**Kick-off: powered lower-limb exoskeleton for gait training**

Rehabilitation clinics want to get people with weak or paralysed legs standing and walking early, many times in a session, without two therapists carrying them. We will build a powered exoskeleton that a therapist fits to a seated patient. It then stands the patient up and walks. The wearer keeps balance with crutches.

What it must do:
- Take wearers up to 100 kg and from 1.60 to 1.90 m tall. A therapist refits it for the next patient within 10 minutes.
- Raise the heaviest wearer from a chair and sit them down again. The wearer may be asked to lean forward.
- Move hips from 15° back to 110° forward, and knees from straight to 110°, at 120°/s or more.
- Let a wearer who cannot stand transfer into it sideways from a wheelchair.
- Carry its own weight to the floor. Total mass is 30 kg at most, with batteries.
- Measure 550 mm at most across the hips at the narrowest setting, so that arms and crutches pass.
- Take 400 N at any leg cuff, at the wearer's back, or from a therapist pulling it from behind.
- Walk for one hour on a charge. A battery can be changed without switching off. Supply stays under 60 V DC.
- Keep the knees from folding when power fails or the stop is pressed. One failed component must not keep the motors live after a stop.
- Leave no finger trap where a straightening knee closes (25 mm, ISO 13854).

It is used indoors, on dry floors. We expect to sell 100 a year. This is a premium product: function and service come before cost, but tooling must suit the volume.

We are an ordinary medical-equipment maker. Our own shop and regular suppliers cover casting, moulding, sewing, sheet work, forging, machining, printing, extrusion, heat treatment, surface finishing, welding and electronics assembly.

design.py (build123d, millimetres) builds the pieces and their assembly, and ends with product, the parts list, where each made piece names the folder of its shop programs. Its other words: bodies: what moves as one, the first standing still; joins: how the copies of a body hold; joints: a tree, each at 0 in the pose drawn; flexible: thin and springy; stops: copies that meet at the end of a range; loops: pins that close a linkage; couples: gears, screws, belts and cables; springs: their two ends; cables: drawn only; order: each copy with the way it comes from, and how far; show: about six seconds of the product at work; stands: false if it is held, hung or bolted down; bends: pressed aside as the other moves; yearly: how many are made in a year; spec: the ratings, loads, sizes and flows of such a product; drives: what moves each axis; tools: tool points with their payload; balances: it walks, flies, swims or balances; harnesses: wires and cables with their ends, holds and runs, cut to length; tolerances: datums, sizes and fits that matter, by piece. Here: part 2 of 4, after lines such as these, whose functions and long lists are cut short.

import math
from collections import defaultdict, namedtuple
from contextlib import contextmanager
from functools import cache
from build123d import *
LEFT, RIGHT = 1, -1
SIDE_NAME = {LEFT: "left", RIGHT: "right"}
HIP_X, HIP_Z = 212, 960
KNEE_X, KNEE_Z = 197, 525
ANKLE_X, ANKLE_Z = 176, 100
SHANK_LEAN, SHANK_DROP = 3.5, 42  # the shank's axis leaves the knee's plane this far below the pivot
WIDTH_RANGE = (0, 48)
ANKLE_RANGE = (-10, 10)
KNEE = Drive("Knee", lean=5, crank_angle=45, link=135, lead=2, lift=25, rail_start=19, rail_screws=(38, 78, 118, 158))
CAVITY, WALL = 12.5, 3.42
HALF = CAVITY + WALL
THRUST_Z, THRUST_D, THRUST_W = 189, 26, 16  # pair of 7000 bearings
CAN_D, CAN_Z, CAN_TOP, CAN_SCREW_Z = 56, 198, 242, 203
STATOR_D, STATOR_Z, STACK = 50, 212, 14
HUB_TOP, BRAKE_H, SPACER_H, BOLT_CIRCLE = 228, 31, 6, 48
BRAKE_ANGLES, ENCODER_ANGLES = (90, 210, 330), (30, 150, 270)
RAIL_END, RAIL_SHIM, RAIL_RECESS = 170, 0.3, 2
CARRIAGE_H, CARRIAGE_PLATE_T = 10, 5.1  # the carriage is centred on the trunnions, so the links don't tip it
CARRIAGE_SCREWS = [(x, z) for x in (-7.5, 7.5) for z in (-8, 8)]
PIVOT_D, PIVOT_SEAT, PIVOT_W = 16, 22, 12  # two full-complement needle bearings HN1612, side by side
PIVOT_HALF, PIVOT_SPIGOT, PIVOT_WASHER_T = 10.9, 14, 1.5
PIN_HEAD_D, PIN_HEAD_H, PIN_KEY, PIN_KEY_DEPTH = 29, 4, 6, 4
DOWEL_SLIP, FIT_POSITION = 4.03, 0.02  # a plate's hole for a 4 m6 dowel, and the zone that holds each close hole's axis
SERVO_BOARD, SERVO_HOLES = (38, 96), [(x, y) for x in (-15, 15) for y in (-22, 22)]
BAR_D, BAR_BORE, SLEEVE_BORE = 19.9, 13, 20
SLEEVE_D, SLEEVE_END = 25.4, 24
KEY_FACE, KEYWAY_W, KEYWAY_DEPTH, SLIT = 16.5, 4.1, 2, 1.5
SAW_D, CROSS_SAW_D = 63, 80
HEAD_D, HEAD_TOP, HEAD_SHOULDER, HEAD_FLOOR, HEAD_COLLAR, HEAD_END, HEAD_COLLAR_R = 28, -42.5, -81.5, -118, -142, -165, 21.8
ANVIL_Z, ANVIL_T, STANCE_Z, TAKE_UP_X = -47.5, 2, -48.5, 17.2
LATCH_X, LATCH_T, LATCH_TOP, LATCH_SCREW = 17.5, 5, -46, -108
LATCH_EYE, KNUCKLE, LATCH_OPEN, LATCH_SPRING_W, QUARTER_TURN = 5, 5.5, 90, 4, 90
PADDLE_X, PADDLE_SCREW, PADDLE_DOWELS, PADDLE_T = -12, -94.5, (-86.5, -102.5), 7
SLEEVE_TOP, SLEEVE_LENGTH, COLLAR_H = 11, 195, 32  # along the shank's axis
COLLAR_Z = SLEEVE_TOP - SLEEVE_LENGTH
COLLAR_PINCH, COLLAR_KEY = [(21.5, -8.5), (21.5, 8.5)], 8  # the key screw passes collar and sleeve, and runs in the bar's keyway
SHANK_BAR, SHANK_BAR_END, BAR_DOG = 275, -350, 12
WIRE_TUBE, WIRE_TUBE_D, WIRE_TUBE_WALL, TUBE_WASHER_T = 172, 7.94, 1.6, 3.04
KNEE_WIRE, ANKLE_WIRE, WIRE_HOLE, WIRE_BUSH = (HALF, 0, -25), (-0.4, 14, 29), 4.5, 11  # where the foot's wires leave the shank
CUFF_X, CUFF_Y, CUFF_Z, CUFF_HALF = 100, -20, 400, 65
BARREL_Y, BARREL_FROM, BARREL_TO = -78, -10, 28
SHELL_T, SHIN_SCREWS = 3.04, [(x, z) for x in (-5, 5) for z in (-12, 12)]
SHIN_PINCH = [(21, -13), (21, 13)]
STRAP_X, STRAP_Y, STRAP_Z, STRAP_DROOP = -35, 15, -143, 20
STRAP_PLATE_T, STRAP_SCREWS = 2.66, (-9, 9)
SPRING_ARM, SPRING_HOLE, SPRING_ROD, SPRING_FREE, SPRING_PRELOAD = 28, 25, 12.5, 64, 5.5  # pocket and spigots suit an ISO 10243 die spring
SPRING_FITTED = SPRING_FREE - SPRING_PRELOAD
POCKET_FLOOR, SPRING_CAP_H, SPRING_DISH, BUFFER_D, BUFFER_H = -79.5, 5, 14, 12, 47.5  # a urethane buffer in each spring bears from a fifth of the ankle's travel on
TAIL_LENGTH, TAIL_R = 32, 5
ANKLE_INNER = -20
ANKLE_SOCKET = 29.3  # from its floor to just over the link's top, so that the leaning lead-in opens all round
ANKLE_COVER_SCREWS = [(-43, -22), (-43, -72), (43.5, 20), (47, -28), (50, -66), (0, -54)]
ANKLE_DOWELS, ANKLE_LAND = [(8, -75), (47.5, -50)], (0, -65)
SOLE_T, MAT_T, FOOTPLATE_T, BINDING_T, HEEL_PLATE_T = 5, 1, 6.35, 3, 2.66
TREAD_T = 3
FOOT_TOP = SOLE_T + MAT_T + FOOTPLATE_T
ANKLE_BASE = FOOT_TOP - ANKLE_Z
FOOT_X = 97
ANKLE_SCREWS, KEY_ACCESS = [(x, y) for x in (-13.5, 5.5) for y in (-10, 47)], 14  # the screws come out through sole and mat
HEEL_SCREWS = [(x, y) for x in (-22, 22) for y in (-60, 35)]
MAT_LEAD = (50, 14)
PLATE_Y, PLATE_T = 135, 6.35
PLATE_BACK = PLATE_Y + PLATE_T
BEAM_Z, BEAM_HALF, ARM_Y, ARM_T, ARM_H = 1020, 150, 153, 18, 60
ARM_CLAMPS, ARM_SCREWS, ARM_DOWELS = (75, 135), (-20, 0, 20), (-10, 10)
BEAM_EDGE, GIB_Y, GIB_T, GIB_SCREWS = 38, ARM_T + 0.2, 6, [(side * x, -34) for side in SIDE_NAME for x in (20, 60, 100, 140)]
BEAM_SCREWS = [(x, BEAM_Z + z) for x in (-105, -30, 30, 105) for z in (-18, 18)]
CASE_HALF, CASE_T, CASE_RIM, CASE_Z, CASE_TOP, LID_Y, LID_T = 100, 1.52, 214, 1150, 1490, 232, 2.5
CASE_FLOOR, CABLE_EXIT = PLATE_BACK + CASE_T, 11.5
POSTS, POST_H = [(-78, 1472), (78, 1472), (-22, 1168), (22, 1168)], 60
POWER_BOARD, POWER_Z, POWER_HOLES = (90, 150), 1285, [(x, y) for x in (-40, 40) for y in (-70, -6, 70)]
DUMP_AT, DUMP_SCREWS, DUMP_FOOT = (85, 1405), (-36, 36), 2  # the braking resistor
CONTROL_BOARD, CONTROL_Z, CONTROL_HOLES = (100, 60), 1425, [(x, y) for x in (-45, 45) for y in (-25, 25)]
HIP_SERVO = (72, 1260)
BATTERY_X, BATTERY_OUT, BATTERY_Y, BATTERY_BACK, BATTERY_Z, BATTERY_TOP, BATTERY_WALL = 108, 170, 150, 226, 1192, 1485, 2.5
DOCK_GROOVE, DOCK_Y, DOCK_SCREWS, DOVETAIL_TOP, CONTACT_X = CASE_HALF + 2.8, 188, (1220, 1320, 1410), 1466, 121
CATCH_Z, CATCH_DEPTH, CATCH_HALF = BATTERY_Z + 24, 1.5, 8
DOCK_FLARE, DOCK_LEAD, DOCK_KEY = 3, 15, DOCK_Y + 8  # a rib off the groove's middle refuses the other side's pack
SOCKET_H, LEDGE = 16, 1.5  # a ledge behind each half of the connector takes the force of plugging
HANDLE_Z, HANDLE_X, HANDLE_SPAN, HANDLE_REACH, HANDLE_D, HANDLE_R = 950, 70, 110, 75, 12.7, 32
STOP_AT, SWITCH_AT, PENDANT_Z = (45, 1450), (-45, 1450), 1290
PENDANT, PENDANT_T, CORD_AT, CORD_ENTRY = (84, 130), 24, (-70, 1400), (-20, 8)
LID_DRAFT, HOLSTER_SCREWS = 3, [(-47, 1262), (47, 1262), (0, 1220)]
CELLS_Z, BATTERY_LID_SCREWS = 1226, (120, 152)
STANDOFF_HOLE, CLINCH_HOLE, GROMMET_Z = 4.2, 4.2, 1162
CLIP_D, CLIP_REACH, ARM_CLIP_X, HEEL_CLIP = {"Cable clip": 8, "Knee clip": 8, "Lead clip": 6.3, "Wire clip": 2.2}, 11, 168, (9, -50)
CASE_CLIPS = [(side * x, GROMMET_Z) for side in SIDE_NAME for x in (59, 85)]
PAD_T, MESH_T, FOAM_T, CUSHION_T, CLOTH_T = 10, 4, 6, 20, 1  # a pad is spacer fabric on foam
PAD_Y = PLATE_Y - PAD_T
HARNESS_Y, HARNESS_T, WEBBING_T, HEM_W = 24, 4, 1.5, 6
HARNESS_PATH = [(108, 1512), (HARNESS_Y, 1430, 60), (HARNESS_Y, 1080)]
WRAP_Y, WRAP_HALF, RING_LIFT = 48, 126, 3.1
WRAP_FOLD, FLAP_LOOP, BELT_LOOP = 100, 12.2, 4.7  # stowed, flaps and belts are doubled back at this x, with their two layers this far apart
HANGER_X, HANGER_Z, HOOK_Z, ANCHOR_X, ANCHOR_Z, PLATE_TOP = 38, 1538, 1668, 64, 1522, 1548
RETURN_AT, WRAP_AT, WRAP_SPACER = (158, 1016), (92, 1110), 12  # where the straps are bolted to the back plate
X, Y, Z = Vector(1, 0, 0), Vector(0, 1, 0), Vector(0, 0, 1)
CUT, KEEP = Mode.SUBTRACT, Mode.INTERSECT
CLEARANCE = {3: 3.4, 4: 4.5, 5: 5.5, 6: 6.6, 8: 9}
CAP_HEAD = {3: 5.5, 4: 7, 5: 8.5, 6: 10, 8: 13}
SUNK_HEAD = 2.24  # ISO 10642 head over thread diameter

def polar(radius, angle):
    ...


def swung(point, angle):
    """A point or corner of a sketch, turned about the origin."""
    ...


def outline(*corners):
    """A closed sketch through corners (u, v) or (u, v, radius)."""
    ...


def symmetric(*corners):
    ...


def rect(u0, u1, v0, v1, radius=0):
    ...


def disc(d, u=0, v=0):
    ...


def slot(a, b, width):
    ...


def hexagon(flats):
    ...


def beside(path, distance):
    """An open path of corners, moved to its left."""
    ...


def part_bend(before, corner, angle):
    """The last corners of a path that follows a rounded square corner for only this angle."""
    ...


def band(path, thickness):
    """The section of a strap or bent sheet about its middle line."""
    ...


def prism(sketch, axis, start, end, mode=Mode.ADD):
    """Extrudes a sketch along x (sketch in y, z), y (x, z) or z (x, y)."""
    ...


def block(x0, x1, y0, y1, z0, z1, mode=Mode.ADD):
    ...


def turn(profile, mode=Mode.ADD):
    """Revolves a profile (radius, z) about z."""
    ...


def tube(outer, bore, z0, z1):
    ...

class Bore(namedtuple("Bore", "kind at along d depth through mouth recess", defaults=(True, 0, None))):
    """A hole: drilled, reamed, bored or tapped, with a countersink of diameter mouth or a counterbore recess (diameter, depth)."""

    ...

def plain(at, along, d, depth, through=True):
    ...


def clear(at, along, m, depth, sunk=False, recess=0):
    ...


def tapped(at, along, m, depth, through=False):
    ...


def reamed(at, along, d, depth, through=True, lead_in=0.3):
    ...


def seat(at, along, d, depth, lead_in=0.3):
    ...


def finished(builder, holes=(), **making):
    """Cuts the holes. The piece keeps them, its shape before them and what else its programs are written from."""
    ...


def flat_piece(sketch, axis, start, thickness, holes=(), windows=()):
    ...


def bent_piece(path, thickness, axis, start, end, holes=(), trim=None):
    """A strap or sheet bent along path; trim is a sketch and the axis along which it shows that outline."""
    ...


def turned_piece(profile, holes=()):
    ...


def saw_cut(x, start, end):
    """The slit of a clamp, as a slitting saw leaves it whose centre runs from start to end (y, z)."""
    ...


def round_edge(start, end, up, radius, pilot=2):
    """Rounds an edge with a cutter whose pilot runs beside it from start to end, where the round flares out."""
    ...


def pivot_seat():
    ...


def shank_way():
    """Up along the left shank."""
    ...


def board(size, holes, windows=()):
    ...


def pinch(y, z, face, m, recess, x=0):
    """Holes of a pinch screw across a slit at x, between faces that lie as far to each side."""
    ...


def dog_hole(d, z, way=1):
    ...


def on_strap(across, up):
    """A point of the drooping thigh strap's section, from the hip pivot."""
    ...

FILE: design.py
@cache
def make_strap_paddle_left():
    """Carries the thigh strap, and with it the drives' push on the wearer's thigh."""
    top, tip = -63, on_strap(0, -26)
    blade = [(*on_strap(0, 31), 3), tip, on_strap(3, -26), (*on_strap(PADDLE_T, -14), 5), (*on_strap(PADDLE_T, 24), 6)]
    with BuildPart() as part:
        prism(outline((-18, top), (-21, top), *blade, (-26, -107, 6), (PADDLE_X, -107), (PADDLE_X, -82), (-18, -75, 6)), "y", -8, 34)
        prism(outline((-8, tip[1], 8), (34, tip[1], 8), (34, top, 16), (-8, top, 10)), "x", -60, 0, KEEP)
        holes = [clear((-40, 0, PADDLE_SCREW), X, 5, 40 + PADDLE_X, recess=32 + PADDLE_X), *[reamed((PADDLE_X, 0, z), -X, 4.02, 6, False) for z in PADDLE_DOWELS]]
        for x, z in (on_strap(0, up) for up in STRAP_SCREWS):
            holes.append(tapped((x, STRAP_Y, z), X.rotate(Axis.Y, -STRAP_DROOP), 4, PADDLE_T, True))
        return finished(part, holes)


def make_strap_plate():
    return flat_piece(rect(-9, 9, -16, 16, 4), "z", 0, STRAP_PLATE_T, [clear((0, y, STRAP_PLATE_T), -Z, 4, STRAP_PLATE_T, sunk=True) for y in STRAP_SCREWS])


THIGH_LOOP = [(-62, -60), (-167, -60, 50), (-167, 60, 50), (-2, 60, 50), (-2, -60, 50), (-60, -60)]  # it opens in front


def make_thigh_pad():
    return bent_piece(THIGH_LOOP, MESH_T, "z", -29, 29, [clear((0, 0, z), -X, 4, MESH_T) for z in STRAP_SCREWS])


def make_thigh_foam():
    return bent_piece(beside(THIGH_LOOP, -PAD_T / 2), FOAM_T, "z", -27, 27, [plain((-MESH_T, 0, z), -X, 10, FOAM_T) for z in STRAP_SCREWS])


def thigh_lap(lift):
    inner_front, inner_rear, outer_rear, outer_front = beside(THIGH_LOOP, MESH_T / 2 + lift)[1:5]
    return [*part_bend(inner_front, outer_front, 60)[::-1], inner_front, inner_rear, *part_bend(inner_rear, outer_rear, -50)]


def make_thigh_strap():
    """Sewn to the pad's short end, it laps the long one by 360: with 80 of lap left, the cuff is 710 round."""
    return bent_piece(thigh_lap(1), 2, "z", -22, 22)


def make_thigh_strap_hem():
    return bent_piece(thigh_lap(2 + CLOTH_T / 2), CLOTH_T, "z", -HEM_W / 2, HEM_W / 2)


# ---------------------------------------------------------------- shank

def make_shank_sleeve():
    r, end, bore, top = SLEEVE_D / 2, SLEEVE_END / 2 - 0.02, SLEEVE_BORE / 2, SLEEVE_LENGTH
    return turned_piece([(bore, 0), (end - 0.4, 0), (end, 0.4), (end, 17), (r, 18), (r, top - 29), (end, top - 28), (end, top - 0.4), (end - 0.4, top), (bore, top)],
                        [plain((way * end, 0, COLLAR_KEY), X * -way, KEYWAY_W, 3) for way in (-1, 1)] + [dog_hole(SLEEVE_END, -COLLAR_Z)])  # a key hole for either leg


def make_wire_tube():
    """Takes the foot's wires past the sliding bar's edge."""
    with BuildPart() as part:
        tube(WIRE_TUBE_D, WIRE_TUBE_D - 2 * WIRE_TUBE_WALL, 0, WIRE_TUBE)
    return part.part


def make_tube_washer():
    return flat_piece(disc(SLEEVE_END - 0.4), "z", 0, TUBE_WASHER_T, [plain((0, 0, 0), Z, 8, TUBE_WASHER_T)])


@cache
def make_shank_collar_left():
    half = COLLAR_H / 2
    with BuildPart() as part:
        prism(outline((-KEY_FACE, -15, 10), (15, -15, 15), (15, 8, 12), (8, 15, 5), (8, 27.5, 1.5), (-8, 27.5, 1.5), (-8, 15, 5), (-KEY_FACE, 8, 4)), "z", -half, half)
        slit = saw_cut(0, (40, half + 30), (40, -half - 5))
        across = (-1 - SLIT / 2, (0, 72), (0, CROSS_SAW_D / 2 - 3))  # parts the bar's clamp from the sleeve's
        prism(slot(*across[1:], CROSS_SAW_D), "z", across[0] - SLIT / 2, across[0] + SLIT / 2, CUT)
        holes = [reamed((0, 0, half), -Z, SLEEVE_BORE, COLLAR_H, lead_in=0), seat((0, 0, half), -Z, SLEEVE_END, half), tapped((-KEY_FACE, 0, COLLAR_KEY), X, 4, 5, True)]
        return finished(part, holes + [hole for y, z in COLLAR_PINCH for hole in pinch(y, z, 8, 5, 0)], slit=slit, cross_slit=across)


BRACKET_X = KNEE_X - (KNEE_Z - SHANK_DROP - CUFF_Z) * math.tan(math.radians(SHANK_LEAN))


@cache
def shin_casting():
    """The shin bracket as cast, parted at z = 0."""
    tip_x, tip_y = CUFF_X + BARREL_TO - BRACKET_X, CUFF_Y + BARREL_Y
    stations = [(4, -8, 0, 9, 23), (3, -30, 8, 7.5, 22), (-6, -56, 30, 7, 17), (-23, -79, 48, 7, 11.5), (-44, -94, 68, 7.5, 8.5), (tip_x - 3, tip_y, 90, 7.9, 8)]  # x, y, heading, half width, half height
    with BuildPart() as part:
        sections = [Plane((x, y, 0), x_dir=Z, z_dir=(*polar(1, 270 - heading), 0)) * Face(Wire([Edge.make_ellipse(high, wide)])) for x, y, heading, wide, high in stations]
        loft(sections)
        eye = outline((-18, -18, 18), (18, -18, 18), (18, 9, 14), (9, 17, 4), (9, 28, 3), (-9, 28, 3), (-9, 17, 4), (-18, 9, 14))
        extrude(eye, amount=25, both=True, taper=1.5)
    return part.part


@cache
def make_shin_bracket_left():
    tip = Vector(CUFF_X + BARREL_TO - BRACKET_X, CUFF_Y + BARREL_Y, 0)
    with BuildPart() as part:
        add(shin_casting())
        slit = saw_cut(0, (40, 56), (40, -30))
        holes = [Bore("bore", shank_way() * 27, -shank_way(), SLEEVE_D + 0.05, 54), Bore("tap", tip - X * 4, X, 6, 13, False, 0, (20, 4))]
        holes += [hole for y, z in SHIN_PINCH for hole in pinch(y, z, 9, 5, 1.5)] + [plain((13, -y - 2, z), -X, 8, 8, False) for y, z in SHIN_PINCH]
        return finished(part, holes, slit=slit, casting=shin_casting())


def cuff_loop(offset):
    """A loop round the shin, open on the inboard side, at this distance from the shell's inner face."""
    a = CUFF_HALF + offset
    r = a - 8
    return [(-a, 0.5), (-a, a, r), (a, a, r), (a, -a, r), (-a, -a, r), (-a, -0.5)]


def make_shin_shell():
    a = CUFF_HALF + SHELL_T / 2
    holes = [tapped((x, -CUFF_HALF - SHELL_T, z), Y, 3, SHELL_T, True) for x, z in SHIN_SCREWS]
    return bent_piece([(a, 7), *cuff_loop(SHELL_T / 2)[3:5], (-a, 7)], SHELL_T, "z", -66, 66, holes)


def make_shin_pivot():
    face, front = -CUFF_HALF - SHELL_T, BARREL_Y - 8
    with BuildPart() as part:
        block(BARREL_FROM, BARREL_TO, front, face, -8, 8)
        prism(symmetric((16, BARREL_FROM, 3), (16, 10, 5), (8, 20, 6), (8, BARREL_TO)).rotate(Axis.Z, -90), "y", face - 3, face)
        rounds = [round_edge((BARREL_FROM - 10, front, z), (BARREL_TO + 10, front, z), -Y, 6) for z in (-9, 9)]
        return finished(part, [clear((BARREL_FROM, BARREL_Y, 0), X, 6, BARREL_TO - BARREL_FROM, recess=5), *[clear((x, face - 3, z), Y, 3, 3) for x, z in SHIN_SCREWS]], rounds=rounds)


def make_shin_liner():
    return bent_piece(cuff_loop(-3), 6, "z", -70, 70)


def make_shin_strap():
    return bent_piece(cuff_loop(5), 4, "z", -25, 25)


def shin_lap(lift, onward):
    _, inner_rear, _, outer_front, inner_front, _ = cuff_loop(7 + lift)
    return [*part_bend(inner_front, inner_rear, -60)[::-1], inner_front, *part_bend(inner_front, outer_front, onward)]


def make_shin_strap_tab():
    """Sewn to the strap's free end, it bridges the opening and laps the front by 180: with 80 of lap left, the cuff is 480 round."""
    path = shin_lap(WEBBING_T / 2, 45)
    tip = path[-1][0] - 1
    return bent_piece(path, WEBBING_T, "z", -24, 24, trim=(outline((-90, -23), (tip, -23, 18), (tip, 23, 18), (-90, 23)), "y"))


def make_shin_strap_hem():
    return bent_piece(shin_lap(WEBBING_T + CLOTH_T / 2, 24), CLOTH_T, "z", -HEM_W / 2, HEM_W / 2)


# ---------------------------------------------------------------- ankle and foot

@cache
def make_ankle_link_left():
    floor = Vector(KNEE_X - ANKLE_X, 0, KNEE_Z - SHANK_DROP - ANKLE_Z) + shank_way() * SHANK_BAR_END
    end = SPRING_ARM + 8
    with BuildPart() as part:
        prism(outline((-14, 33), (14, 33), (14, 62), (-11, 62), (-14, 53)), "y", -14, 14)
        block(-PIVOT_HALF, PIVOT_HALF, -end, end, -40, 33)
        prism(symmetric((TAIL_R, -TAIL_LENGTH - TAIL_R, TAIL_R), (TAIL_R, -19, 5), (15, -13, 12), (19, -6, 5), (end, -6, 2), (end, 6, 2), (19, 6, 5), (14, 15, 8), (14, 53), (12.2, 62)), "x", -14, 14, KEEP)
        mouth = floor + shank_way() * ANKLE_SOCKET
        holes = [pivot_seat(), plain(mouth, -shank_way(), 9, ANKLE_SOCKET + 8, False), seat(mouth, -shank_way(), SLEEVE_BORE, ANKLE_SOCKET, 1.6), tapped(floor + shank_way() * BAR_DOG + Y * 14, -Y, 6, 5, True)]
        holes += [tapped((0, y, 6), -Z, 8, 12, True) for y in (-SPRING_ARM, SPRING_ARM)]
        holes.append(plain(ANKLE_WIRE, -Y, WIRE_HOLE, 13))
        return finished(part, holes)


def ankle_outline():
    return outline((-46, ANKLE_BASE, 2), (58, ANKLE_BASE, 2), (47, 27, 3), (-4, 27, 16), (-19, 8, 16), (-19, -14, 7), (-46, -14, 2))


@cache
def make_ankle_housing_left():
    notch = TAIL_LENGTH * math.sin(math.radians(ANKLE_RANGE[1])) + TAIL_R
    near, far = (SPRING_ARM + way * SPRING_HOLE / 2 for way in (-1, 1))
    with BuildPart() as part:
        prism(ankle_outline(), "x", ANKLE_INNER, CAVITY)
        prism(symmetric((notch, -42, 3.4), (notch, -24, 1), (near, -24, 1), (near, POCKET_FLOOR, 3.4), (far, POCKET_FLOOR, 3.4), (far, 40)), "x", -CAVITY, CAVITY, CUT)
        holes = [Bore("ream", Vector(ANKLE_INNER, 0, 0), X, PIVOT_D + 0.02, -CAVITY - ANKLE_INNER, True, 0, (PIN_HEAD_D + 1, -HALF - ANKLE_INNER))]
        holes += [tapped((CAVITY, y, z), -X, 3, 7) for y, z in ANKLE_COVER_SCREWS] + [tapped((ANKLE_INNER, *HEEL_CLIP), X, 4, 8)]
        holes += [reamed((CAVITY, y, z), -X, 3.98, 7.5, False) for y, z in ANKLE_DOWELS]
        return finished(part, holes + [tapped((x, y, ANKLE_BASE), Z, 6, 11.5) for x, y in ANKLE_SCREWS])


def make_ankle_cover():
    holes = [reamed((HALF, 0, 0), -X, PIVOT_SPIGOT, WALL, lead_in=0), *[plain((HALF, y, z), -X, 3.2, WALL) for y, z in ANKLE_COVER_SCREWS]]
    holes += [reamed((HALF, y, z), -X, DOWEL_SLIP, WALL, lead_in=0) for y, z in ANKLE_DOWELS]
    return flat_piece(ankle_outline(), "x", CAVITY, WALL, holes)


def make_ankle_spring():
    """A die spring of rectangular wire: it works at every step."""
    with BuildPart() as part:
        tube(SPRING_HOLE - 1, SPRING_ROD + 0.7, 0, SPRING_FITTED)
    return part.part


def make_spring_cap():
    """The screw's tip slides in the greased dish as the link rocks, so that the spring stays straight in its pocket."""
    h, spigot = SPRING_CAP_H, SPRING_ROD / 2
    return turned_piece([(0, -h), (6, -h), (spigot, -1), (spigot, 0), (9.9, 0), (9.9, h - 1), (9, h), (SPRING_DISH / 2, h), (SPRING_DISH / 2, 3), (0, 3)])


def foot_outline():
    """The left foot about its middle line, with the wing that carries the ankle."""
    wing = ANKLE_X - FOOT_X + 16
    return outline((-56, -225, 48), (58, -225, 52), (56, -135, 120), (48, -88, 30), (wing, -52, 15), (wing, 64, 12), (40, 80, 40), (-46, 80, 38), (-46, -90, 150), (-56, -140, 120))


def ankle_screws():
    return [(ANKLE_X - FOOT_X + x, y) for x, y in ANKLE_SCREWS]


def make_sole():
    return flat_piece(foot_outline(), "z", -SOLE_T / 2, SOLE_T, windows=[disc(KEY_ACCESS, x, y) for x, y in ankle_screws()])


@cache
def make_footplate_left():
    under = FOOT_TOP - FOOTPLATE_T
    holes = [clear((x, y, under), Z, 6, FOOTPLATE_T, sunk=True) for x, y in ankle_screws()] + [tapped((x, y, under), Z, 4, FOOTPLATE_T, True) for x, y in HEEL_SCREWS]
    return flat_piece(foot_outline(), "z", under, FOOTPLATE_T, holes, [disc(8, *MAT_LEAD)])


def make_tread():
    return flat_piece(outline((-53, -222, 45), (55, -222, 49), (53, -135, 100), (48, -105, 4), (-45, -105, 4), (-53, -140, 100)), "z", -TREAD_T / 2, TREAD_T)


def make_heel_plate():
    holes = [clear((x, y, 0), -Z, 4, HEEL_PLATE_T, sunk=True) for x, y in HEEL_SCREWS]
    return flat_piece(symmetric((37, -102, 5), (37, 58, 28)), "z", -HEEL_PLATE_T, HEEL_PLATE_T, holes, [slot((-7, y), (7, y), 7) for y in (-80, -40, -15, 10)])


INSTEP = [(-50, 55, 50), (12, 118, 25), (51, 92, 12)]  # the arch of the binding over the shoe


@cache
def make_binding_left():
    base = FOOT_TOP + BINDING_T / 2
    (x0, z0, _), (x1, z1, _) = INSTEP[1:]
    path = [(x1, 82), (x1, base, 11), (INSTEP[0][0], base, 11), *INSTEP[:2], ((x0 + x1) / 2, (z0 + z1) / 2)]
    side = outline((-102, 0), (-8, 0), (-8, 50, 60), (-30, 125), (-78, 125), (-84, 70, 30), (-102, 45, 30))
    return bent_piece(path, BINDING_T, "y", -110, 0, [clear((x, y, FOOT_TOP), Z, 4, BINDING_T) for x, y in HEEL_SCREWS if y < 0], (side, "x"))


def make_heel_cup():
    with BuildPart() as part:
        prism(band([(-41, 20), (-41, 74, 36), (41, 74, 36), (41, 20)], 3), "z", 0, 56)
        prism(outline((22, 0), (80, 0), (80, 56), (48, 56, 10)), "x", -50, 50, KEEP)
        prism(symmetric((7, 14, 5), (7, 44, 5), (2, 52), (2, 60)), "y", 60, 80, CUT)
        prism(symmetric((42.5, 20, 3), (42.5, 75.5, 37.5)), "z", 0, BINDING_T)
        return finished(part, [clear((x, y, 0), Z, 4, BINDING_T) for x, y in HEEL_SCREWS if y > 0])


# ---------------------------------------------------------------- torso

def handle_screws():
    return [(side * HANDLE_X + end * HANDLE_SPAN / 2, HANDLE_Z) for side in SIDE_NAME for end in (-1, 1)]


def dump_screws():
    return [(DUMP_AT[0], DUMP_AT[1] + up) for up in DUMP_SCREWS]


def strap_screws(*places):
    return [(side * x, z + up) for x, z in places for side in SIDE_NAME for up in STRAP_SCREWS]


def make_back_plate():
    shape = symmetric((92, 913, 8), (100, 926, 8), (140, 934, 10), (140, 962, 10), (130, 996, 6), (169, 996, 6), (169, 1036, 6), (120, 1050, 12), (118, 1250, 200), (102, 1440, 100), (86, 1500, 60), (92, 1530, 12), (80, PLATE_TOP, 5), (32, PLATE_TOP, 8), (24, 1534, 5))
    windows = [rect(*sorted((side * 12, side * 78)), z0, z1, 15) for side in SIDE_NAME for z0, z1 in ((1185, 1310), (1330, 1455))]
    windows += [disc(7, side * HANGER_X, HANGER_Z) for side in SIDE_NAME]
    holes = [clear((x, PLATE_Y, z), Y, 6, PLATE_T, sunk=True) for x, z in BEAM_SCREWS + handle_screws()]
    holes += [tapped((x, PLATE_Y, z), Y, 4, PLATE_T, True) for x, z in POSTS + CASE_CLIPS + dump_screws() + strap_screws((ANCHOR_X, ANCHOR_Z), RETURN_AT, WRAP_AT)]
    return flat_piece(shape, "y", PLATE_Y, PLATE_T, holes, windows)


def make_pelvis_beam():
    web = ARM_Y - PLATE_BACK
    with BuildPart() as part:
        prism(rect(-BEAM_HALF, BEAM_HALF, -BEAM_EDGE, BEAM_EDGE, 4), "y", -web, GIB_Y)
        block(-BEAM_HALF, BEAM_HALF, 0, GIB_Y, -ARM_H / 2 - 0.05, ARM_H / 2 + 0.05, CUT)
        holes = [tapped((x, 0, z - BEAM_Z), -Y, 6, web, True) for x, z in BEAM_SCREWS] + [tapped((x, GIB_Y, z), -Y, 4, 12) for x, z in GIB_SCREWS]
        return finished(part, holes + [tapped((side * x, 0, 0), -Y, 8, web, True) for side in SIDE_NAME for x in ARM_CLAMPS])


def make_width_gib():
    """A lip over the arms' lower edge: it takes the hanging legs' moment while the clamps are slack."""
    return flat_piece(rect(-BEAM_HALF, BEAM_HALF, -BEAM_EDGE - 3, -23, 4), "y", GIB_Y, GIB_T, [clear((x, GIB_Y, z), Y, 4, GIB_T) for x, z in GIB_SCREWS])


def make_width_arm():
    end = HIP_X - HALF
    with BuildPart() as part:
        prism(outline((3, -ARM_H / 2, 5), (end, -ARM_H / 2), (end, ARM_H / 2), (3, ARM_H / 2, 5)), "y", 0, ARM_T)
        prism(slot((ARM_CLAMPS[0] - WIDTH_RANGE[1] + 0.5, 0), (ARM_CLAMPS[1] - 0.5, 0), CLEARANCE[8] + 0.1), "y", 0, ARM_T, CUT)
        for z in (-18, 18):
            prism(rect(10, 162, z - 7, z + 7, 5), "y", 5, ARM_T, CUT)
        holes = [tapped((end, ARM_T / 2, z), -X, 8, 18) for z in ARM_SCREWS] + [reamed((end, ARM_T / 2, z), -X, 4.98, 8.5, False) for z in ARM_DOWELS]
        return finished(part, holes + [tapped((ARM_CLIP_X, 5, way * ARM_H / 2), Z * -way, 4, 8) for way in (1, -1)])


def make_handle():
    half = HANDLE_SPAN / 2
    with BuildPart() as part:
        with BuildLine():
            FilletPolyline((-half, 0), (-half, HANDLE_REACH), (half, HANDLE_REACH), (half, 0), radius=HANDLE_R)
        with BuildSketch(Plane((-half, 0, 0), z_dir=Y)):
            Circle(HANDLE_D / 2)
        sweep()
        return finished(part, [tapped((x, 0, 0), Y, 6, 12) for x in (-half, half)])


def standoff_places():
    boards = [((0, POWER_Z), POWER_HOLES), ((0, CONTROL_Z), CONTROL_HOLES), *[((side * HIP_SERVO[0], HIP_SERVO[1]), SERVO_HOLES) for side in SIDE_NAME]]
    return [(x + u, z + v) for (x, z), holes in boards for u, v in holes]


def make_case():
    x, y, r = CASE_HALF - CASE_T / 2, PLATE_BACK + CASE_T / 2, 1.6 + CASE_T / 2
    holes = [clear((u, PLATE_BACK, z), Y, 4, CASE_T) for u, z in POSTS + CASE_CLIPS + dump_screws()] + [plain((u, PLATE_BACK, z), Y, STANDOFF_HOLE, CASE_T) for u, z in standoff_places()]
    for side in SIDE_NAME:
        holes += [plain((side * CASE_HALF, DOCK_Y, z), X * -side, CLINCH_HOLE, CASE_T) for z in DOCK_SCREWS]
        holes.append(plain((side * CASE_HALF, DOCK_Y, GROMMET_Z), X * -side, 14, CASE_T))
    return bent_piece([(-x, CASE_RIM), (-x, y, r), (x, y, r), (x, CASE_RIM)], CASE_T, "z", CASE_Z, CASE_TOP, holes)


def lid_lean(y, inset):
    return math.tan(math.radians(LID_DRAFT)) * (y - CASE_FLOOR) + inset


def lid_body(inset, rim):
    """The lid's outer shape, or with an inset its room, from y = rim to its back."""
    lean = lambda y: lid_lean(y, inset)
    side, back = CASE_HALF - inset + lean(CASE_RIM), LID_Y - inset
    with BuildPart() as body:
        prism(symmetric((side - lean(rim), rim), (side - lean(back), back, 14 - inset)), "z", CASE_Z - 5, CASE_TOP + 5)
        prism(outline((rim, CASE_Z + lean(rim)), (back, CASE_Z + lean(back), 4 - inset), (back, CASE_TOP - lean(back), 4 - inset), (rim, CASE_TOP - lean(rim))), "x", -110, 110, KEEP)
    return body.part


def lid_wells(d, floor):
    return [Solid.make_cone(d / 2, d / 2 + 1, LID_Y - floor, Plane((x, floor, z), z_dir=Y)) for x, z in POSTS]


def make_case_lid():
    inner, post, rim, foot = CASE_HALF - CASE_T - 0.4, CASE_FLOOR + POST_H, CASE_RIM + 0.2, CASE_FLOOR + 0.4
    end_wall = [(inner, rim), (inner - 1.5, foot, 2)]
    exits = [(89, foot), (88.5, CASE_FLOOR + CABLE_EXIT, 3), (44.5, CASE_FLOOR + CABLE_EXIT, 3), (44, foot)]  # below only, and too low for a finger
    outside, room, wells = lid_body(0, PLATE_Y), lid_body(LID_T, PLATE_Y - 5), lid_wells(8 + 2 * LID_T, post)
    with BuildPart() as part:
        add(outside)
        prism(rect(-110, 110, PLATE_Y, rim) - symmetric(*end_wall), "z", CASE_Z - 5, CASE_TOP + 5, CUT)
        prism(rect(-110, 110, PLATE_Y, rim) - symmetric(*end_wall, *exits), "z", CASE_Z - 5, CASE_Z + 10, CUT)
        add(room, mode=CUT)
        between = [(y, end + way * lid_lean(y, LID_T)) for end, way in ((CASE_Z, 1), (CASE_TOP, -1)) for y in (PLATE_Y, rim)[::way]]
        prism(outline(*between), "x", -110, 110, CUT)  # the side walls end square at the rim
        add(wells)
        add(lid_wells(8, post + 3), mode=CUT)
        for y, radius in ((LID_Y - LID_T, LID_T / 2), (LID_Y, LID_T)):  # the wells' roots and mouths
            fillet([e for e in part.edges() if any(((e @ 0.5) - (x, y, z)).length < 8 for x, z in POSTS) and abs((e @ 0.5).Y - y) < 0.1], radius)
        with BuildSketch(Plane.XZ.offset(-LID_Y)):
            with Locations(*[(side * 68, z) for side in SIDE_NAME for z in range(1220, 1310, 10)]):
                SlotOverall(30, 3)
        extrude(amount=LID_T, mode=CUT)
        holes = [clear((x, post, z), Y, 4, 3) for x, z in POSTS] + [plain((x, LID_Y, z), -Y, 3.2, LID_T) for x, z in HOLSTER_SCREWS]
        return finished(part, holes + [plain((x, LID_Y, z), -Y, d, LID_T) for (x, z), d in ((STOP_AT, 22.3), (SWITCH_AT, 16.2), (CORD_AT, 12.2))], outside=outside, room=room, wells=wells, rim=rim)


def make_holster():
    w, floor = PENDANT[0] / 2, PENDANT_Z - PENDANT[1] / 2
    with BuildPart() as part:
        prism(symmetric((w + 2.5, LID_Y), (w + 2.5, LID_Y + PENDANT_T + 3, 3)), "z", floor - 3, floor + 45)
        block(-w - 0.4, w + 0.4, LID_Y, LID_Y + PENDANT_T + 0.8, floor, floor + 45, CUT)
        prism(rect(-34, 34, floor + 10, floor + 60, 6), "y", LID_Y + 5, LID_Y + 30, CUT)
        for x, z in HOLSTER_SCREWS:
            prism(disc(8, x, z), "y", LID_Y, LID_Y + 11)
        return finished(part, [plain((x, LID_Y, z), Y, 2.3, 8, False) for x, z in HOLSTER_SCREWS])

def make_pendant_case():
    w, h = PENDANT[0] / 2, PENDANT[1] / 2
    with BuildPart() as part:
        prism(rect(-w, w, -h, h, 10), "y", 0, PENDANT_T)
        fillet(part.faces().sort_by(Axis.Y)[0].edges(), 3)
        prism(rect(3 - w, w - 3, 3 - h, h - 3, 7), "y", 2.5, PENDANT_T - 4, CUT)
        prism(rect(-34, 34, -53, 53, 2), "y", 5, PENDANT_T, CUT)
        prism(rect(-37.3, 37.3, -57.3, 57.3, 4), "y", PENDANT_T - 1.5, PENDANT_T, CUT)
        x, y = CORD_ENTRY
        prism(disc(8, x, y) & rect(x - 5, x + 5, y - 3.65, y + 3.65), "z", h - 4, h, CUT)  # strain relief bushing 8 x 7.3 in a wall of 1.6
        prism(disc(10.5, x, y), "z", h - 4, h - 1.6, CUT)
        return finished(part)


def battery_section(inset):
    x0, x1, y0, y1 = BATTERY_X + inset, BATTERY_OUT - inset, BATTERY_Y + inset, BATTERY_BACK - inset
    return outline((x0, y0, 2), (x1 - 17, y0, 6), (x1, y0 + 12, 6), (x1, y1, 6), (x0, y1, 2))


def dovetail(play, flare=0):
    root, wide, narrow = DOCK_GROOVE + 0.3 - play - flare / 2, 14 + 2 * play + 1.4 * flare, 10 + play + flare
    return outline((root, DOCK_Y - wide), (BATTERY_X + 0.1, DOCK_Y - narrow), (BATTERY_X + 0.1, DOCK_Y + narrow), (root, DOCK_Y + wide))


def tapered(*sections, mode=Mode.ADD):
    """Joins sketches (sketch, z) by flat faces."""
    loft([Pos(0, 0, z) * sketch for sketch, z in sections], ruled=True, mode=mode)


def contact_pocket(play=0.2):
    return rect(CONTACT_X - 4.1 - play, CONTACT_X + 4.1 + play, DOCK_Y - 7.9 - play, DOCK_Y + 7.9 + play)  # XT60


@cache
def make_battery_shell_left():
    side = lambda inset: outline((90, BATTERY_Z + inset), (BATTERY_OUT + 0.5 - inset, BATTERY_Z + inset, 32 - inset), (BATTERY_OUT + 0.5 - inset, BATTERY_TOP), (90, BATTERY_TOP))
    with BuildPart() as room:
        prism(battery_section(BATTERY_WALL), "z", BATTERY_Z, BATTERY_TOP)
        prism(side(BATTERY_WALL), "y", BATTERY_Y, BATTERY_BACK, KEEP)
        for y in (BATTERY_Y, BATTERY_BACK - 8):
            block(BATTERY_X, BATTERY_OUT, y, y + 8, BATTERY_Z, CELLS_Z, CUT)  # ledges under the cells
        block(BATTERY_X, CONTACT_X + 7, DOCK_Y - 11, DOCK_Y + 11, BATTERY_Z, BATTERY_Z + SOCKET_H + LEDGE, CUT)
    with BuildPart() as part:
        prism(battery_section(0), "z", BATTERY_Z, BATTERY_TOP)
        prism(side(0), "y", BATTERY_Y, BATTERY_BACK, KEEP)
        add(room.part, mode=CUT)
        tapered((dovetail(0, -DOCK_FLARE / 2), BATTERY_Z), (dovetail(0), BATTERY_Z + 8), (dovetail(0), DOVETAIL_TOP))
        block(CASE_HALF, BATTERY_X - 1, DOCK_KEY - 2.2, DOCK_KEY + 2.2, BATTERY_Z, DOVETAIL_TOP, CUT)
        prism(contact_pocket(), "z", BATTERY_Z, BATTERY_Z + SOCKET_H, CUT)
        prism(contact_pocket(-1), "z", BATTERY_Z, BATTERY_Z + SOCKET_H + LEDGE, CUT)
        tapered((contact_pocket(1.5), BATTERY_Z), (contact_pocket(), BATTERY_Z + 3), mode=CUT)
        block(CONTACT_X - CATCH_HALF - 1, CONTACT_X + CATCH_HALF + 1, BATTERY_BACK - CATCH_DEPTH - 0.6, BATTERY_BACK, CATCH_Z - 0.5, CATCH_Z + 7, CUT)  # notch for the latch
        return finished(part, [plain((x, BATTERY_BACK, BATTERY_TOP - 5), -Y, 3.2, BATTERY_WALL) for x in BATTERY_LID_SCREWS])


@cache
def make_battery_lid_left():
    lip = BATTERY_BACK - BATTERY_WALL
    with BuildPart() as part:
        prism(battery_section(0), "z", BATTERY_TOP, BATTERY_TOP + 3)
        chamfer(part.faces().sort_by(Axis.Z)[-1].edges(), 1)
        prism(battery_section(BATTERY_WALL + 0.3), "z", BATTERY_TOP - 10, BATTERY_TOP)
        prism(battery_section(BATTERY_WALL + 2.3), "z", BATTERY_TOP - 10, BATTERY_TOP, CUT)
        for x in BATTERY_LID_SCREWS:
            block(x - 4, x + 4, lip - 10, lip, BATTERY_TOP - 10, BATTERY_TOP)
        return finished(part, [plain((x, lip, BATTERY_TOP - 5), -Y, 2.3, 10) for x in BATTERY_LID_SCREWS])


@cache
def make_battery_dock_left():
    """The pack slides down the dovetail onto its plug; a finger pulls the latch back to free it."""
    inner, outer, barb, floor = BATTERY_BACK + 0.4, BATTERY_BACK + 2.9, BATTERY_BACK - CATCH_DEPTH, BATTERY_Z - 9 - LEDGE
    latch = outline((inner, BATTERY_Z), (outer, BATTERY_Z), (outer, CATCH_Z + 12, 6), (outer + 9, CATCH_Z + 26, 1), (outer + 7, CATCH_Z + 27.5, 1), (inner, CATCH_Z + 13, 8),
                    (inner, CATCH_Z + 6), (barb, CATCH_Z + 1.5), (barb, CATCH_Z), (inner, CATCH_Z))
    mouth = DOVETAIL_TOP - DOCK_LEAD
    with BuildPart() as part:
        block(CASE_HALF, BATTERY_X - 0.3, DOCK_Y - 22, DOCK_Y + 22, BATTERY_Z, DOVETAIL_TOP)
        chamfer(part.edges().filter_by(Axis.Y).group_by(Axis.Z)[-1].sort_by(Axis.X)[-1], 2)
        tapered((dovetail(0.1), BATTERY_Z), (dovetail(0.1), BATTERY_Z + 18), (dovetail(0.3), BATTERY_Z + 24), (dovetail(0.3), mouth), (dovetail(0.3, DOCK_FLARE), DOVETAIL_TOP), mode=CUT)  # snug where the plug enters
        prism(outline((DOCK_KEY - 1.5, mouth - 30), (DOCK_KEY + 1.5, mouth - 30), (DOCK_KEY + 1.5, mouth - 14), (DOCK_KEY, mouth - 8, 0.7), (DOCK_KEY - 1.5, mouth - 14)), "x", DOCK_GROOVE, BATTERY_X - 1.5)
        block(CASE_HALF, CONTACT_X + 10, DOCK_Y - 22, outer, floor, BATTERY_Z)
        for wall, mode in ((0, Mode.ADD), (2, CUT)):  # hood over the plug's terminals and leads
            x, z = CONTACT_X + 10 - wall, CASE_Z + wall
            prism(outline((CASE_HALF, z), (x, z, 18 - wall), (x, floor), (CASE_HALF, floor)), "y", DOCK_Y - 13 + wall, DOCK_Y + 13 - wall, mode)
        prism(contact_pocket(-1), "z", floor, BATTERY_Z, CUT)
        prism(contact_pocket(), "z", BATTERY_Z - 9, BATTERY_Z, CUT)
        prism(latch, "x", CONTACT_X - CATCH_HALF, CONTACT_X + CATCH_HALF)
        return finished(part, [clear((DOCK_GROOVE, DOCK_Y, z), -X, 3, DOCK_GROOVE - CASE_HALF, sunk=True) for z in DOCK_SCREWS])


def make_power_board():
    return board(POWER_BOARD, POWER_HOLES)


def make_control_board():
    return board(CONTROL_BOARD, CONTROL_HOLES)


# ---------------------------------------------------------------- pads and straps

BACK_PAD = [(128, 1016, 10), (140, 1230, 200), (128, 1380, 200), (84, 1520, 20)]
PELVIC_PAD = [(90, 920, 100), (168, 930, 16), (130, 1014, 8)]


def wrap_holes():
    return [plain((x, PLATE_Y, z), -Y, 8, PAD_T + MESH_T) for x, z in strap_screws(WRAP_AT)]


def make_back_foam():
    return flat_piece(symmetric(*BACK_PAD), "y", PAD_Y + MESH_T, FOAM_T, wrap_holes())


def make_pelvic_foam():
    return flat_piece(symmetric(*PELVIC_PAD), "y", PAD_Y + MESH_T, FOAM_T)


def make_back_pad():
    return flat_piece(symmetric(*BACK_PAD), "y", PAD_Y, MESH_T, wrap_holes())


def make_pelvic_pad():
    return flat_piece(symmetric(*PELVIC_PAD), "y", PAD_Y, MESH_T)


BACK_CUSHION, PELVIC_CUSHION = (104, 280, 1355), (206, 76, 972)  # width, height, height of the middle


def cushion_cover(size):
    w, h = size[0] / 2, size[1] / 2
    with BuildPart() as room:
        prism(rect(CLOTH_T - w, w - CLOTH_T, CLOTH_T - h, h - CLOTH_T, 20 - CLOTH_T), "z", 0, CUSHION_T)
        fillet(room.faces().sort_by(Axis.Z)[-1].edges(), 12)
    with BuildPart() as part:
        prism(rect(-w, w, -h, h, 20), "z", 0, CUSHION_T + CLOTH_T)
        fillet(part.faces().sort_by(Axis.Z)[-1].edges(), 12 + CLOTH_T)
        add(room.part, mode=CUT)
        return finished(part, core=room.part)


def cushion_foam(size):
    with BuildPart() as part:
        add(cushion_cover(size).making["core"])
        return finished(part, rim=12)


def make_back_cushion_cover():
    return cushion_cover(BACK_CUSHION)


def make_back_cushion():
    return cushion_foam(BACK_CUSHION)


def make_pelvic_cushion_cover():
    return cushion_cover(PELVIC_CUSHION)


def make_pelvic_cushion():
    return cushion_foam(PELVIC_CUSHION)


BELTS, RINGS = (1040, 1080, 1150), [(-92, 1144), (0, 1080), (-62, 1069), (46, 1051)]
BELT_FRONT = WRAP_Y - MESH_T / 2 - WEBBING_T - BELT_LOOP
STRAP_FRONT = HARNESS_Y - HARNESS_T / 2
RAIL_LINE = [(85, 1403), (88, 1330, 300), (85, 1225, 170), (138, 1130)]
STERNUM_Z, LADDER_Z, LIFTER_ALONG, LADDER_LIFT = 1275, 1100, 17, 3.4  # the ladder locks stand square to their webbing
SLEEVE_EDGE, PULL_TAB_AT = 1468, (-20, 1045)


def wrap_flap(side, front, radius):
    """Half of the wrap, bolted to the back plate. Unfolded, the two close by hook-and-loop on a trunk of 700 to 1100 round, with 100 of lap."""
    back, fold = PAD_Y - MESH_T / 2, FLAP_LOOP / 2 - 0.05
    path = [(60, back), (WRAP_HALF, back, 15), (WRAP_HALF, front, radius), (-WRAP_FOLD, front, fold), (-WRAP_FOLD, front + FLAP_LOOP, fold), (WRAP_FOLD, front + FLAP_LOOP)]
    neckline = symmetric((140, 1018), (140, 1225), (90, 1225, 30), (30, 1190, 30))
    return bent_piece([(side * c[0], *c[1:]) for c in path], MESH_T, "z", 1018, 1225, [hole for hole in wrap_holes() if hole.at.X * side > 0], (neckline, "y"))


def make_torso_wrap():
    return wrap_flap(RIGHT, WRAP_Y, 40)


def make_torso_flap():
    return wrap_flap(LEFT, WRAP_Y + FLAP_LOOP + MESH_T, 25)


def make_torso_belt():
    """Sewn to the inner flap's side; it is pulled over the outer flap by its ring, and hooks on there."""
    out, fold = (MESH_T + WEBBING_T) / 2, BELT_LOOP / 2 - 0.05
    side, front = WRAP_HALF + out, WRAP_Y - out
    return bent_piece([(side, 112), (side, front, 40 + out), (-WRAP_FOLD, front, fold), (-WRAP_FOLD, front - BELT_LOOP, fold), (WRAP_FOLD, front - BELT_LOOP)], WEBBING_T, "z", -19, 19)


def make_pull_tab():
    return flat_piece(outline((-19, 0), (-19, -50, 16), (19, -50, 16), (19, 0)), "y", -WEBBING_T, WEBBING_T)


def ladder_place(upper):
    """Where a ladder lock stands on the shoulder strap, as (y, z) and its turn: the lower one, or the one on the slope at the top."""
    if not upper:
        return (STRAP_FRONT - LADDER_LIFT, LADDER_Z), 0
    top, bend = (Vector(c[:2]) for c in beside(HARNESS_PATH, -HARNESS_T / 2 - LADDER_LIFT)[:2])
    down = (bend - top).normalized()
    return tuple(top + down * LIFTER_ALONG)[:2], math.degrees(math.atan2(down.X, -down.Y))


def on_ladder(upper, corners):
    (y, z), angle = ladder_place(upper)
    return [(y + c[0], z + c[1], *c[2:]) for c in (swung((c[0], -c[1] if upper else c[1], *c[2:]), angle) for c in corners)]


def threaded(upper, tail):
    """Webbing comes up behind a ladder lock, goes round its middle bar, and leaves under the lip that bites it."""
    return on_ladder(upper, [(2.6, -0.7, 2.3), (-6.3, -0.7, 2.3), (-6.3, -8.3, 2.3), (0.85, -8.3, 2.3), (0.85, -tail)])


def make_lock_tab():
    """Holds a ladder lock by its top bar, and is sewn to the shoulder strap."""
    back = LADDER_LIFT - WEBBING_T / 2
    return bent_piece([(back, 39), (back, 13.7, 2.3), (-6.3, 13.7, 2.3), (-6.3, 21.5, 2.3), (back - 1.6, 30, 2.3), (back - 1.6, 39)], WEBBING_T, "x", -11.5, 11.5)


@cache
def make_strap_sleeve_left():
    front = outline((48, 1476), (53, 1404), (118, 1404), (116, 1430, 60), (103, 1476))
    top, bend = HARNESS_PATH[:2]
    return bent_piece(beside([((top[0] + bend[0]) / 2, (top[1] + bend[1]) / 2), bend, (HARNESS_Y, 1400)], -HARNESS_T / 2 - 1), 2, "x", 40, 130, trim=(front & rect(0, 200, 1400, SLEEVE_EDGE), "y"))


@cache
def make_shoulder_strap_left():
    front = outline((46, 1520), (54, 1400, 300), (54, 1220, 160), (108, 1125, 100), (158, 1082, 8), (184, 1110, 8), (142, 1165, 100), (116, 1240, 150), (117, 1420, 200), (88, 1520))
    return bent_piece(HARNESS_PATH, HARNESS_T, "x", 40, 190, trim=(front, "y"))


def make_strap_anchor():
    crest, back = PLATE_TOP + 2.5, PLATE_BACK + WEBBING_T / 2
    path = [(back, ANCHOR_Z - 22), (back, crest, 2.5), (128, crest, 4), *on_ladder(True, [(2.6, -44, 6)]), *threaded(True, 38)]
    return bent_piece(path, WEBBING_T, "x", -12, 12, [clear((0, PLATE_BACK, ANCHOR_Z + z), Y, 4, WEBBING_T) for z in STRAP_SCREWS])


def make_ring_tab():
    """Webbing folded into an eye round a belt ring."""
    flat, r = -WEBBING_T / 2, RING_LIFT - WEBBING_T / 2
    top, fold = flat - 2 * r, flat - WEBBING_T - 0.7
    return bent_piece([(15, flat), (-r - 0.45, flat, r - 0.05), (-r - 0.45, top, r - 0.05), (2.5, top, 4), (8, fold, 4), (15, fold)], WEBBING_T, "z", -4, 4)


def make_shoulder_foam():
    return flat_piece(band([*RAIL_LINE[:3], (128, 1148)], 42), "y", -FOAM_T / 2, FOAM_T)


def make_strap_rail():
    return flat_piece(band(RAIL_LINE, 9), "y", -1.5, 3)


def make_shoulder_hem_inner():
    return flat_piece(band([(57.5, 1398), (57.5, 1221, 157), (102, 1142.5)], HEM_W), "y", -CLOTH_T / 2, CLOTH_T)


def make_shoulder_hem_outer():
    return flat_piece(band([(113, 1398), (112.5, 1239.5, 153), (134, 1177.5)], HEM_W), "y", -CLOTH_T / 2, CLOTH_T)


def make_pad_hem():
    return flat_piece(rect(-70, 70, -HEM_W, HEM_W, 1), "y", -CLOTH_T, CLOTH_T)


def make_strap_return():
    """One length of webbing from the back plate through the ladder lock; its tail lets the harness out by 170."""
    back, z = PLATE_Y - WEBBING_T / 2, RETURN_AT[1]
    holes = [clear((0, PLATE_Y, z + up), -Y, 4, WEBBING_T) for up in STRAP_SCREWS]
    return bent_piece([(back, z - 20), (back, z + 22, 6), *on_ladder(False, [(2.6, -32, 15)]), *threaded(False, 219)], WEBBING_T, "x", -12, 12, holes)


def make_sternum_strap():
    return flat_piece(band([(94, STERNUM_Z), (62, STERNUM_Z, 25), (36, STERNUM_Z - 30, 20), (22, STERNUM_Z - 30)], 19), "y", -WEBBING_T / 2, WEBBING_T)


def make_sternum_tail():
    return flat_piece(band([(-12, STERNUM_Z - 21), (-12, 1200, 300), (-26, 1078)], 17), "y", -WEBBING_T / 2, WEBBING_T)


# ---------------------------------------------------------------- bought parts

SCREW_KINDS = {"Cap": "ISO4762", "Button": "ISO7380", "Sunk": "ISO10642"}


def make_screw(kind, m, length):
    r, tip = m / 2, 0.12 * m
    if kind == "Cap":
        top, key, head = m, {3: 2.5, 8: 6}.get(m, m - 1), [(r, 0), (CAP_HEAD[m] / 2, 0), (CAP_HEAD[m] / 2, 0.9 * m), (CAP_HEAD[m] / 2 - 0.1 * m, m)]
    elif kind == "Button":
        top, key, head = 0.55 * m, {3: 2, 4: 2.5, 6: 4}[m], [(r, 0), (0.95 * m, 0), (0.95 * m, 0.1 * m), (0.75 * m, 0.38 * m, 0.5 * m), (0.42 * m, 0.55 * m)]
    else:
        top, key, head = 0, {3: 2, 4: 2.5, 6: 4}[m], [(r, r - SUNK_HEAD * r), (SUNK_HEAD * r, 0)]
    with BuildPart() as part:
        turn([(0, -length), (r - tip, -length), (r, tip - length), *head, (0, top)])
        prism(hexagon(key), "z", top - 0.42 * m, top, CUT)
    return part.part


def make_tapping_screw():
    with BuildPart() as part:
        turn([(0, -9.5), (0.3, -9.5), (1.45, -7.2), (1.45, 0), (2.75, 0), (2.75, 1.4), (1.8, 2.4), (0, 2.4)])
        block(-1.4, 1.4, -0.35, 0.35, 1.1, 2.4, CUT)
        block(-0.35, 0.35, -1.4, 1.4, 1.1, 2.4, CUT)
    return part.part


def make_ring(outer, bore, height):
    """Bearing rings, bushes, spacers, washers, dowels and magnets."""
    with BuildPart() as part:
        tube(outer, bore, 0, height)
    return part.part


def make_nut(flats, bore, height):
    with BuildPart() as part:
        prism(hexagon(flats), "z", 0, height)
        prism(disc(bore), "z", 0, height, CUT)
    return part.part


def make_key(size, length):
    with BuildPart() as part:
        prism(slot((0, size / 2), (0, length - size / 2), size), "x", 0, size)
    return part.part


def shaft_end(drive):
    """Height of the face that the encoder board stands on."""
    return CAN_TOP + BRAKE_H * (drive is KNEE)


def ball_screw(drive):
    with BuildPart() as part:
        turn([(0, 30), (5.5, 30), (6, 30.5), (6, THRUST_Z - 2), (7.5, THRUST_Z - 2), (7.5, THRUST_Z), (5, THRUST_Z), (5, HUB_TOP + 7), (4, HUB_TOP + 7), (4, shaft_end(drive) + 1), (0, shaft_end(drive) + 1)])
        add(Pos(3.2, 0, STATOR_Z - 1) * make_key(3, 12), mode=CUT)
        if drive is KNEE:
            add(Pos(2.8, 0, CAN_TOP + 3) * make_key(2, 8), mode=CUT)
    return part.part


def make_ball_nut():
    with BuildPart() as part:
        turn([(6.05, -7), (9, -7), (9, 0), (10.5, 0), (10.5, 20), (6.05, 20)])
        for way in (-1, 1):
            block(-6, 6, way * 9.5, way * 11, 12, 20, CUT)  # flats for a 19 spanner
    return part.part


def rail_section(play):
    return symmetric((4.5 + play, 0), (4.5 + play, 3.4), (3.7 + play, 4.2), (4.5 + play, 5), (4.5 + play, 6.5 + play))


def rail(drive):
    with BuildPart() as part:
        prism(rail_section(0), "z", drive.rail_start, RAIL_END)
        for z in drive.rail_screws:
            prism(disc(3, 0, z), "y", 0, 5, CUT)
    return part.part


def make_carriage():
    with BuildPart() as part:
        block(-10, 10, 2, CARRIAGE_H, -15, 15)
        block(-9.8, 9.8, 2, CARRIAGE_H - 0.6, -20, 20)
        prism(rail_section(0.03), "z", -20, 20, CUT)
        for x, z in CARRIAGE_SCREWS:
            prism(disc(3, x, z), "y", CARRIAGE_H - 3.6, CARRIAGE_H, CUT)
    return part.part


def make_stator():
    with BuildPart() as part:
        tube(STATOR_D, 35, 0, STACK)
        tube(46.8, 37.6, -4, STACK + 4)
        with Locations((0, 0, STACK / 2)), PolarLocations(17.5, 18):
            Box(2.4, 1.2, STACK, mode=CUT)
        block(-4, 4, 22, 35.5, -4, -0.5)  # moulded lead-out
    return part.part


def make_rotor():
    with BuildPart() as part:
        tube(33.8, 26, -2, STACK + 2)
        with Locations((0, 0, STACK / 2)), PolarLocations(16.9, 20):
            Box(4, 0.5, STACK + 4, mode=CUT)
    return part.part


def make_brake_body():
    with BuildPart() as part:
        turn([(9, 0), (28, 0), (28, 2), (27, 2), (27, 7), (28, 7), (28, BRAKE_H), (8, BRAKE_H), (8, 7.1), (20.5, 7.1), (20.5, 2), (9, 2)])
        for angle in BRAKE_ANGLES:
            prism(disc(3.2, *polar(BOLT_CIRCLE / 2, angle)), "z", 0, BRAKE_H, CUT)
        for angle in ENCODER_ANGLES:
            prism(disc(3, *polar(BOLT_CIRCLE / 2, angle)), "z", BRAKE_H - 6, BRAKE_H, CUT)
        block(-13, -8, 22, 33, 14, 20)  # lead-out
    return part.part


def make_brake_disc():
    with BuildPart() as part:
        turn([(4, 2.05), (20, 2.05), (20, 7.05), (7, 7.05), (7, 12), (4, 12)])
        block(0, 5, -1, 1, 0, 12, CUT)
    return part.part


def make_angle_reader():
    with BuildPart() as part:
        block(-5.5, 5.5, -3.5, 3.5, 0, 6)
        prism(disc(3), "z", 0, 5.5, CUT)
    return part.part


def make_rest_button():
    with BuildPart() as part:
        turn([(0, -5), (1.7, -5), (2, -4.7), (2, 0), (5, 0), (5, ANVIL_T - 0.3), (4.7, ANVIL_T), (0, ANVIL_T)])
    return part.part


def make_latch_spring():
    """Its coils sit on the latch pin; one leg bears on the crank, the other on the latch's back."""
    wire, back = 0.7, HEAD_D / 2 + LATCH_T - LATCH_X
    with BuildPart() as part:
        prism(disc(7) - disc(7 - 2 * wire), "y", -1.8, 1.8)
        for start, end in (((-3.05, -1.3, -0.6), (wire / 2 - KNUCKLE, -1.3, 12)), ((3.1, 1.3, 0), (back + wire / 2, 1.3, -16))):
            way = Vector(end) - Vector(start)
            add(Solid.make_cylinder(wire / 2, way.length, Plane(start, z_dir=way)))
    return part.part


def make_thumb_screw():
    """Its wing lies across the latch's slot, and passes it after a quarter turn."""
    with BuildPart() as part:
        turn([(0, -8), (2, -8), (2, 0), (4, 0), (4, 7), (0, 7)])
        prism(rect(-9, 9, LATCH_T + 0.2, 13, 3), "x", -1.5, 1.5)
    return part.part


def make_eye_screw():
    with BuildPart() as part:
        prism(symmetric((5, 25), (15, 37, 12), (4, 50, 3), (3, 55, 2)), "x", -5.5, 5.5)
        prism(disc(13, 0, 37), "x", -6, 6, CUT)
        prism(disc(8), "z", 0, 25)
    return part.part


@cache
def make_sensor_mat_left():
    with BuildPart() as part:
        prism(foot_outline(), "z", SOLE_T, SOLE_T + MAT_T)
        prism(disc(7, *MAT_LEAD), "z", SOLE_T, FOOT_TOP + 3)
        return finished(part, [plain((x, y, SOLE_T), Z, KEY_ACCESS, MAT_T) for x, y in ankle_screws()])


def make_ratchet_strap():
    (x0, z0, _), (x1, z1, _), (x2, _, _) = INSTEP
    path = beside([(x0 + 0.45 * (x1 - x0), z0 + 0.45 * (z1 - z0)), *INSTEP[1:], (x2, 48)], BINDING_T)
    rise = math.degrees(math.atan2(z1 - z0, x1 - x0))
    along = lambda s, up: tuple(a + b for a, b in zip(path[0], swung((s, up), rise)))
    with BuildPart() as part:
        prism(band(path, BINDING_T), "y", -10, 10)
        for s in range(4, 30, 4):
            prism(outline(along(s, 1), along(s + 3.5, 1), along(s, 3.2)), "y", -8, 8)
        prism(outline((x2 + 4, 52), (x2 + 12, 58, 3), (x2 + 20, 96, 2), (x2 + 15, 98, 2), (x2 + 10, 84), (x2 + 4, 82)), "y", -13, 13)  # ratchet lever
    return part.part


def make_standoff():
    with BuildPart() as part:
        tube(STANDOFF_HOLE, 3, 0, 8)
    return part.part


def make_clinch_nut():
    with BuildPart() as part:
        turn([(1.5, -0.9), (CLINCH_HOLE / 2, -0.9), (CLINCH_HOLE / 2, 0), (3.15, 0), (3.15, 1.5), (1.5, 1.5)])
    return part.part


def make_lid_post():
    with BuildPart() as part:
        prism(hexagon(7), "z", 0, POST_H)
        prism(disc(4), "z", -7.5, 0)
        prism(disc(4), "z", POST_H - 10, POST_H, CUT)
    return part.part


def make_grommet():
    with BuildPart() as part:
        turn([(5, -1.5), (9, -1.5), (9, 0), (7, 0), (7, CASE_T), (9, CASE_T), (9, CASE_T + 1.5), (5, CASE_T + 1.5)])
    return part.part


STRAIN_RELIEF_BUSH_HOLE = 8  # panel hole, diameter
STRAIN_RELIEF_BUSH_FLATS = 7.3  # panel hole, across its two flats
STRAIN_RELIEF_BUSH_PANEL = 1.6  # thickest panel; the thinnest is 0.8
STRAIN_RELIEF_BUSH_HEAD = 11  # head, largest width
STRAIN_RELIEF_BUSH_HEAD_T = 4.8  # head stands out from the panel
STRAIN_RELIEF_BUSH_LENGTH = 12  # length in all
STRAIN_RELIEF_BUSH_CORD_W = 3.8  # cord width
STRAIN_RELIEF_BUSH_CORD_H = 3.8  # cord height; equal to the width if round
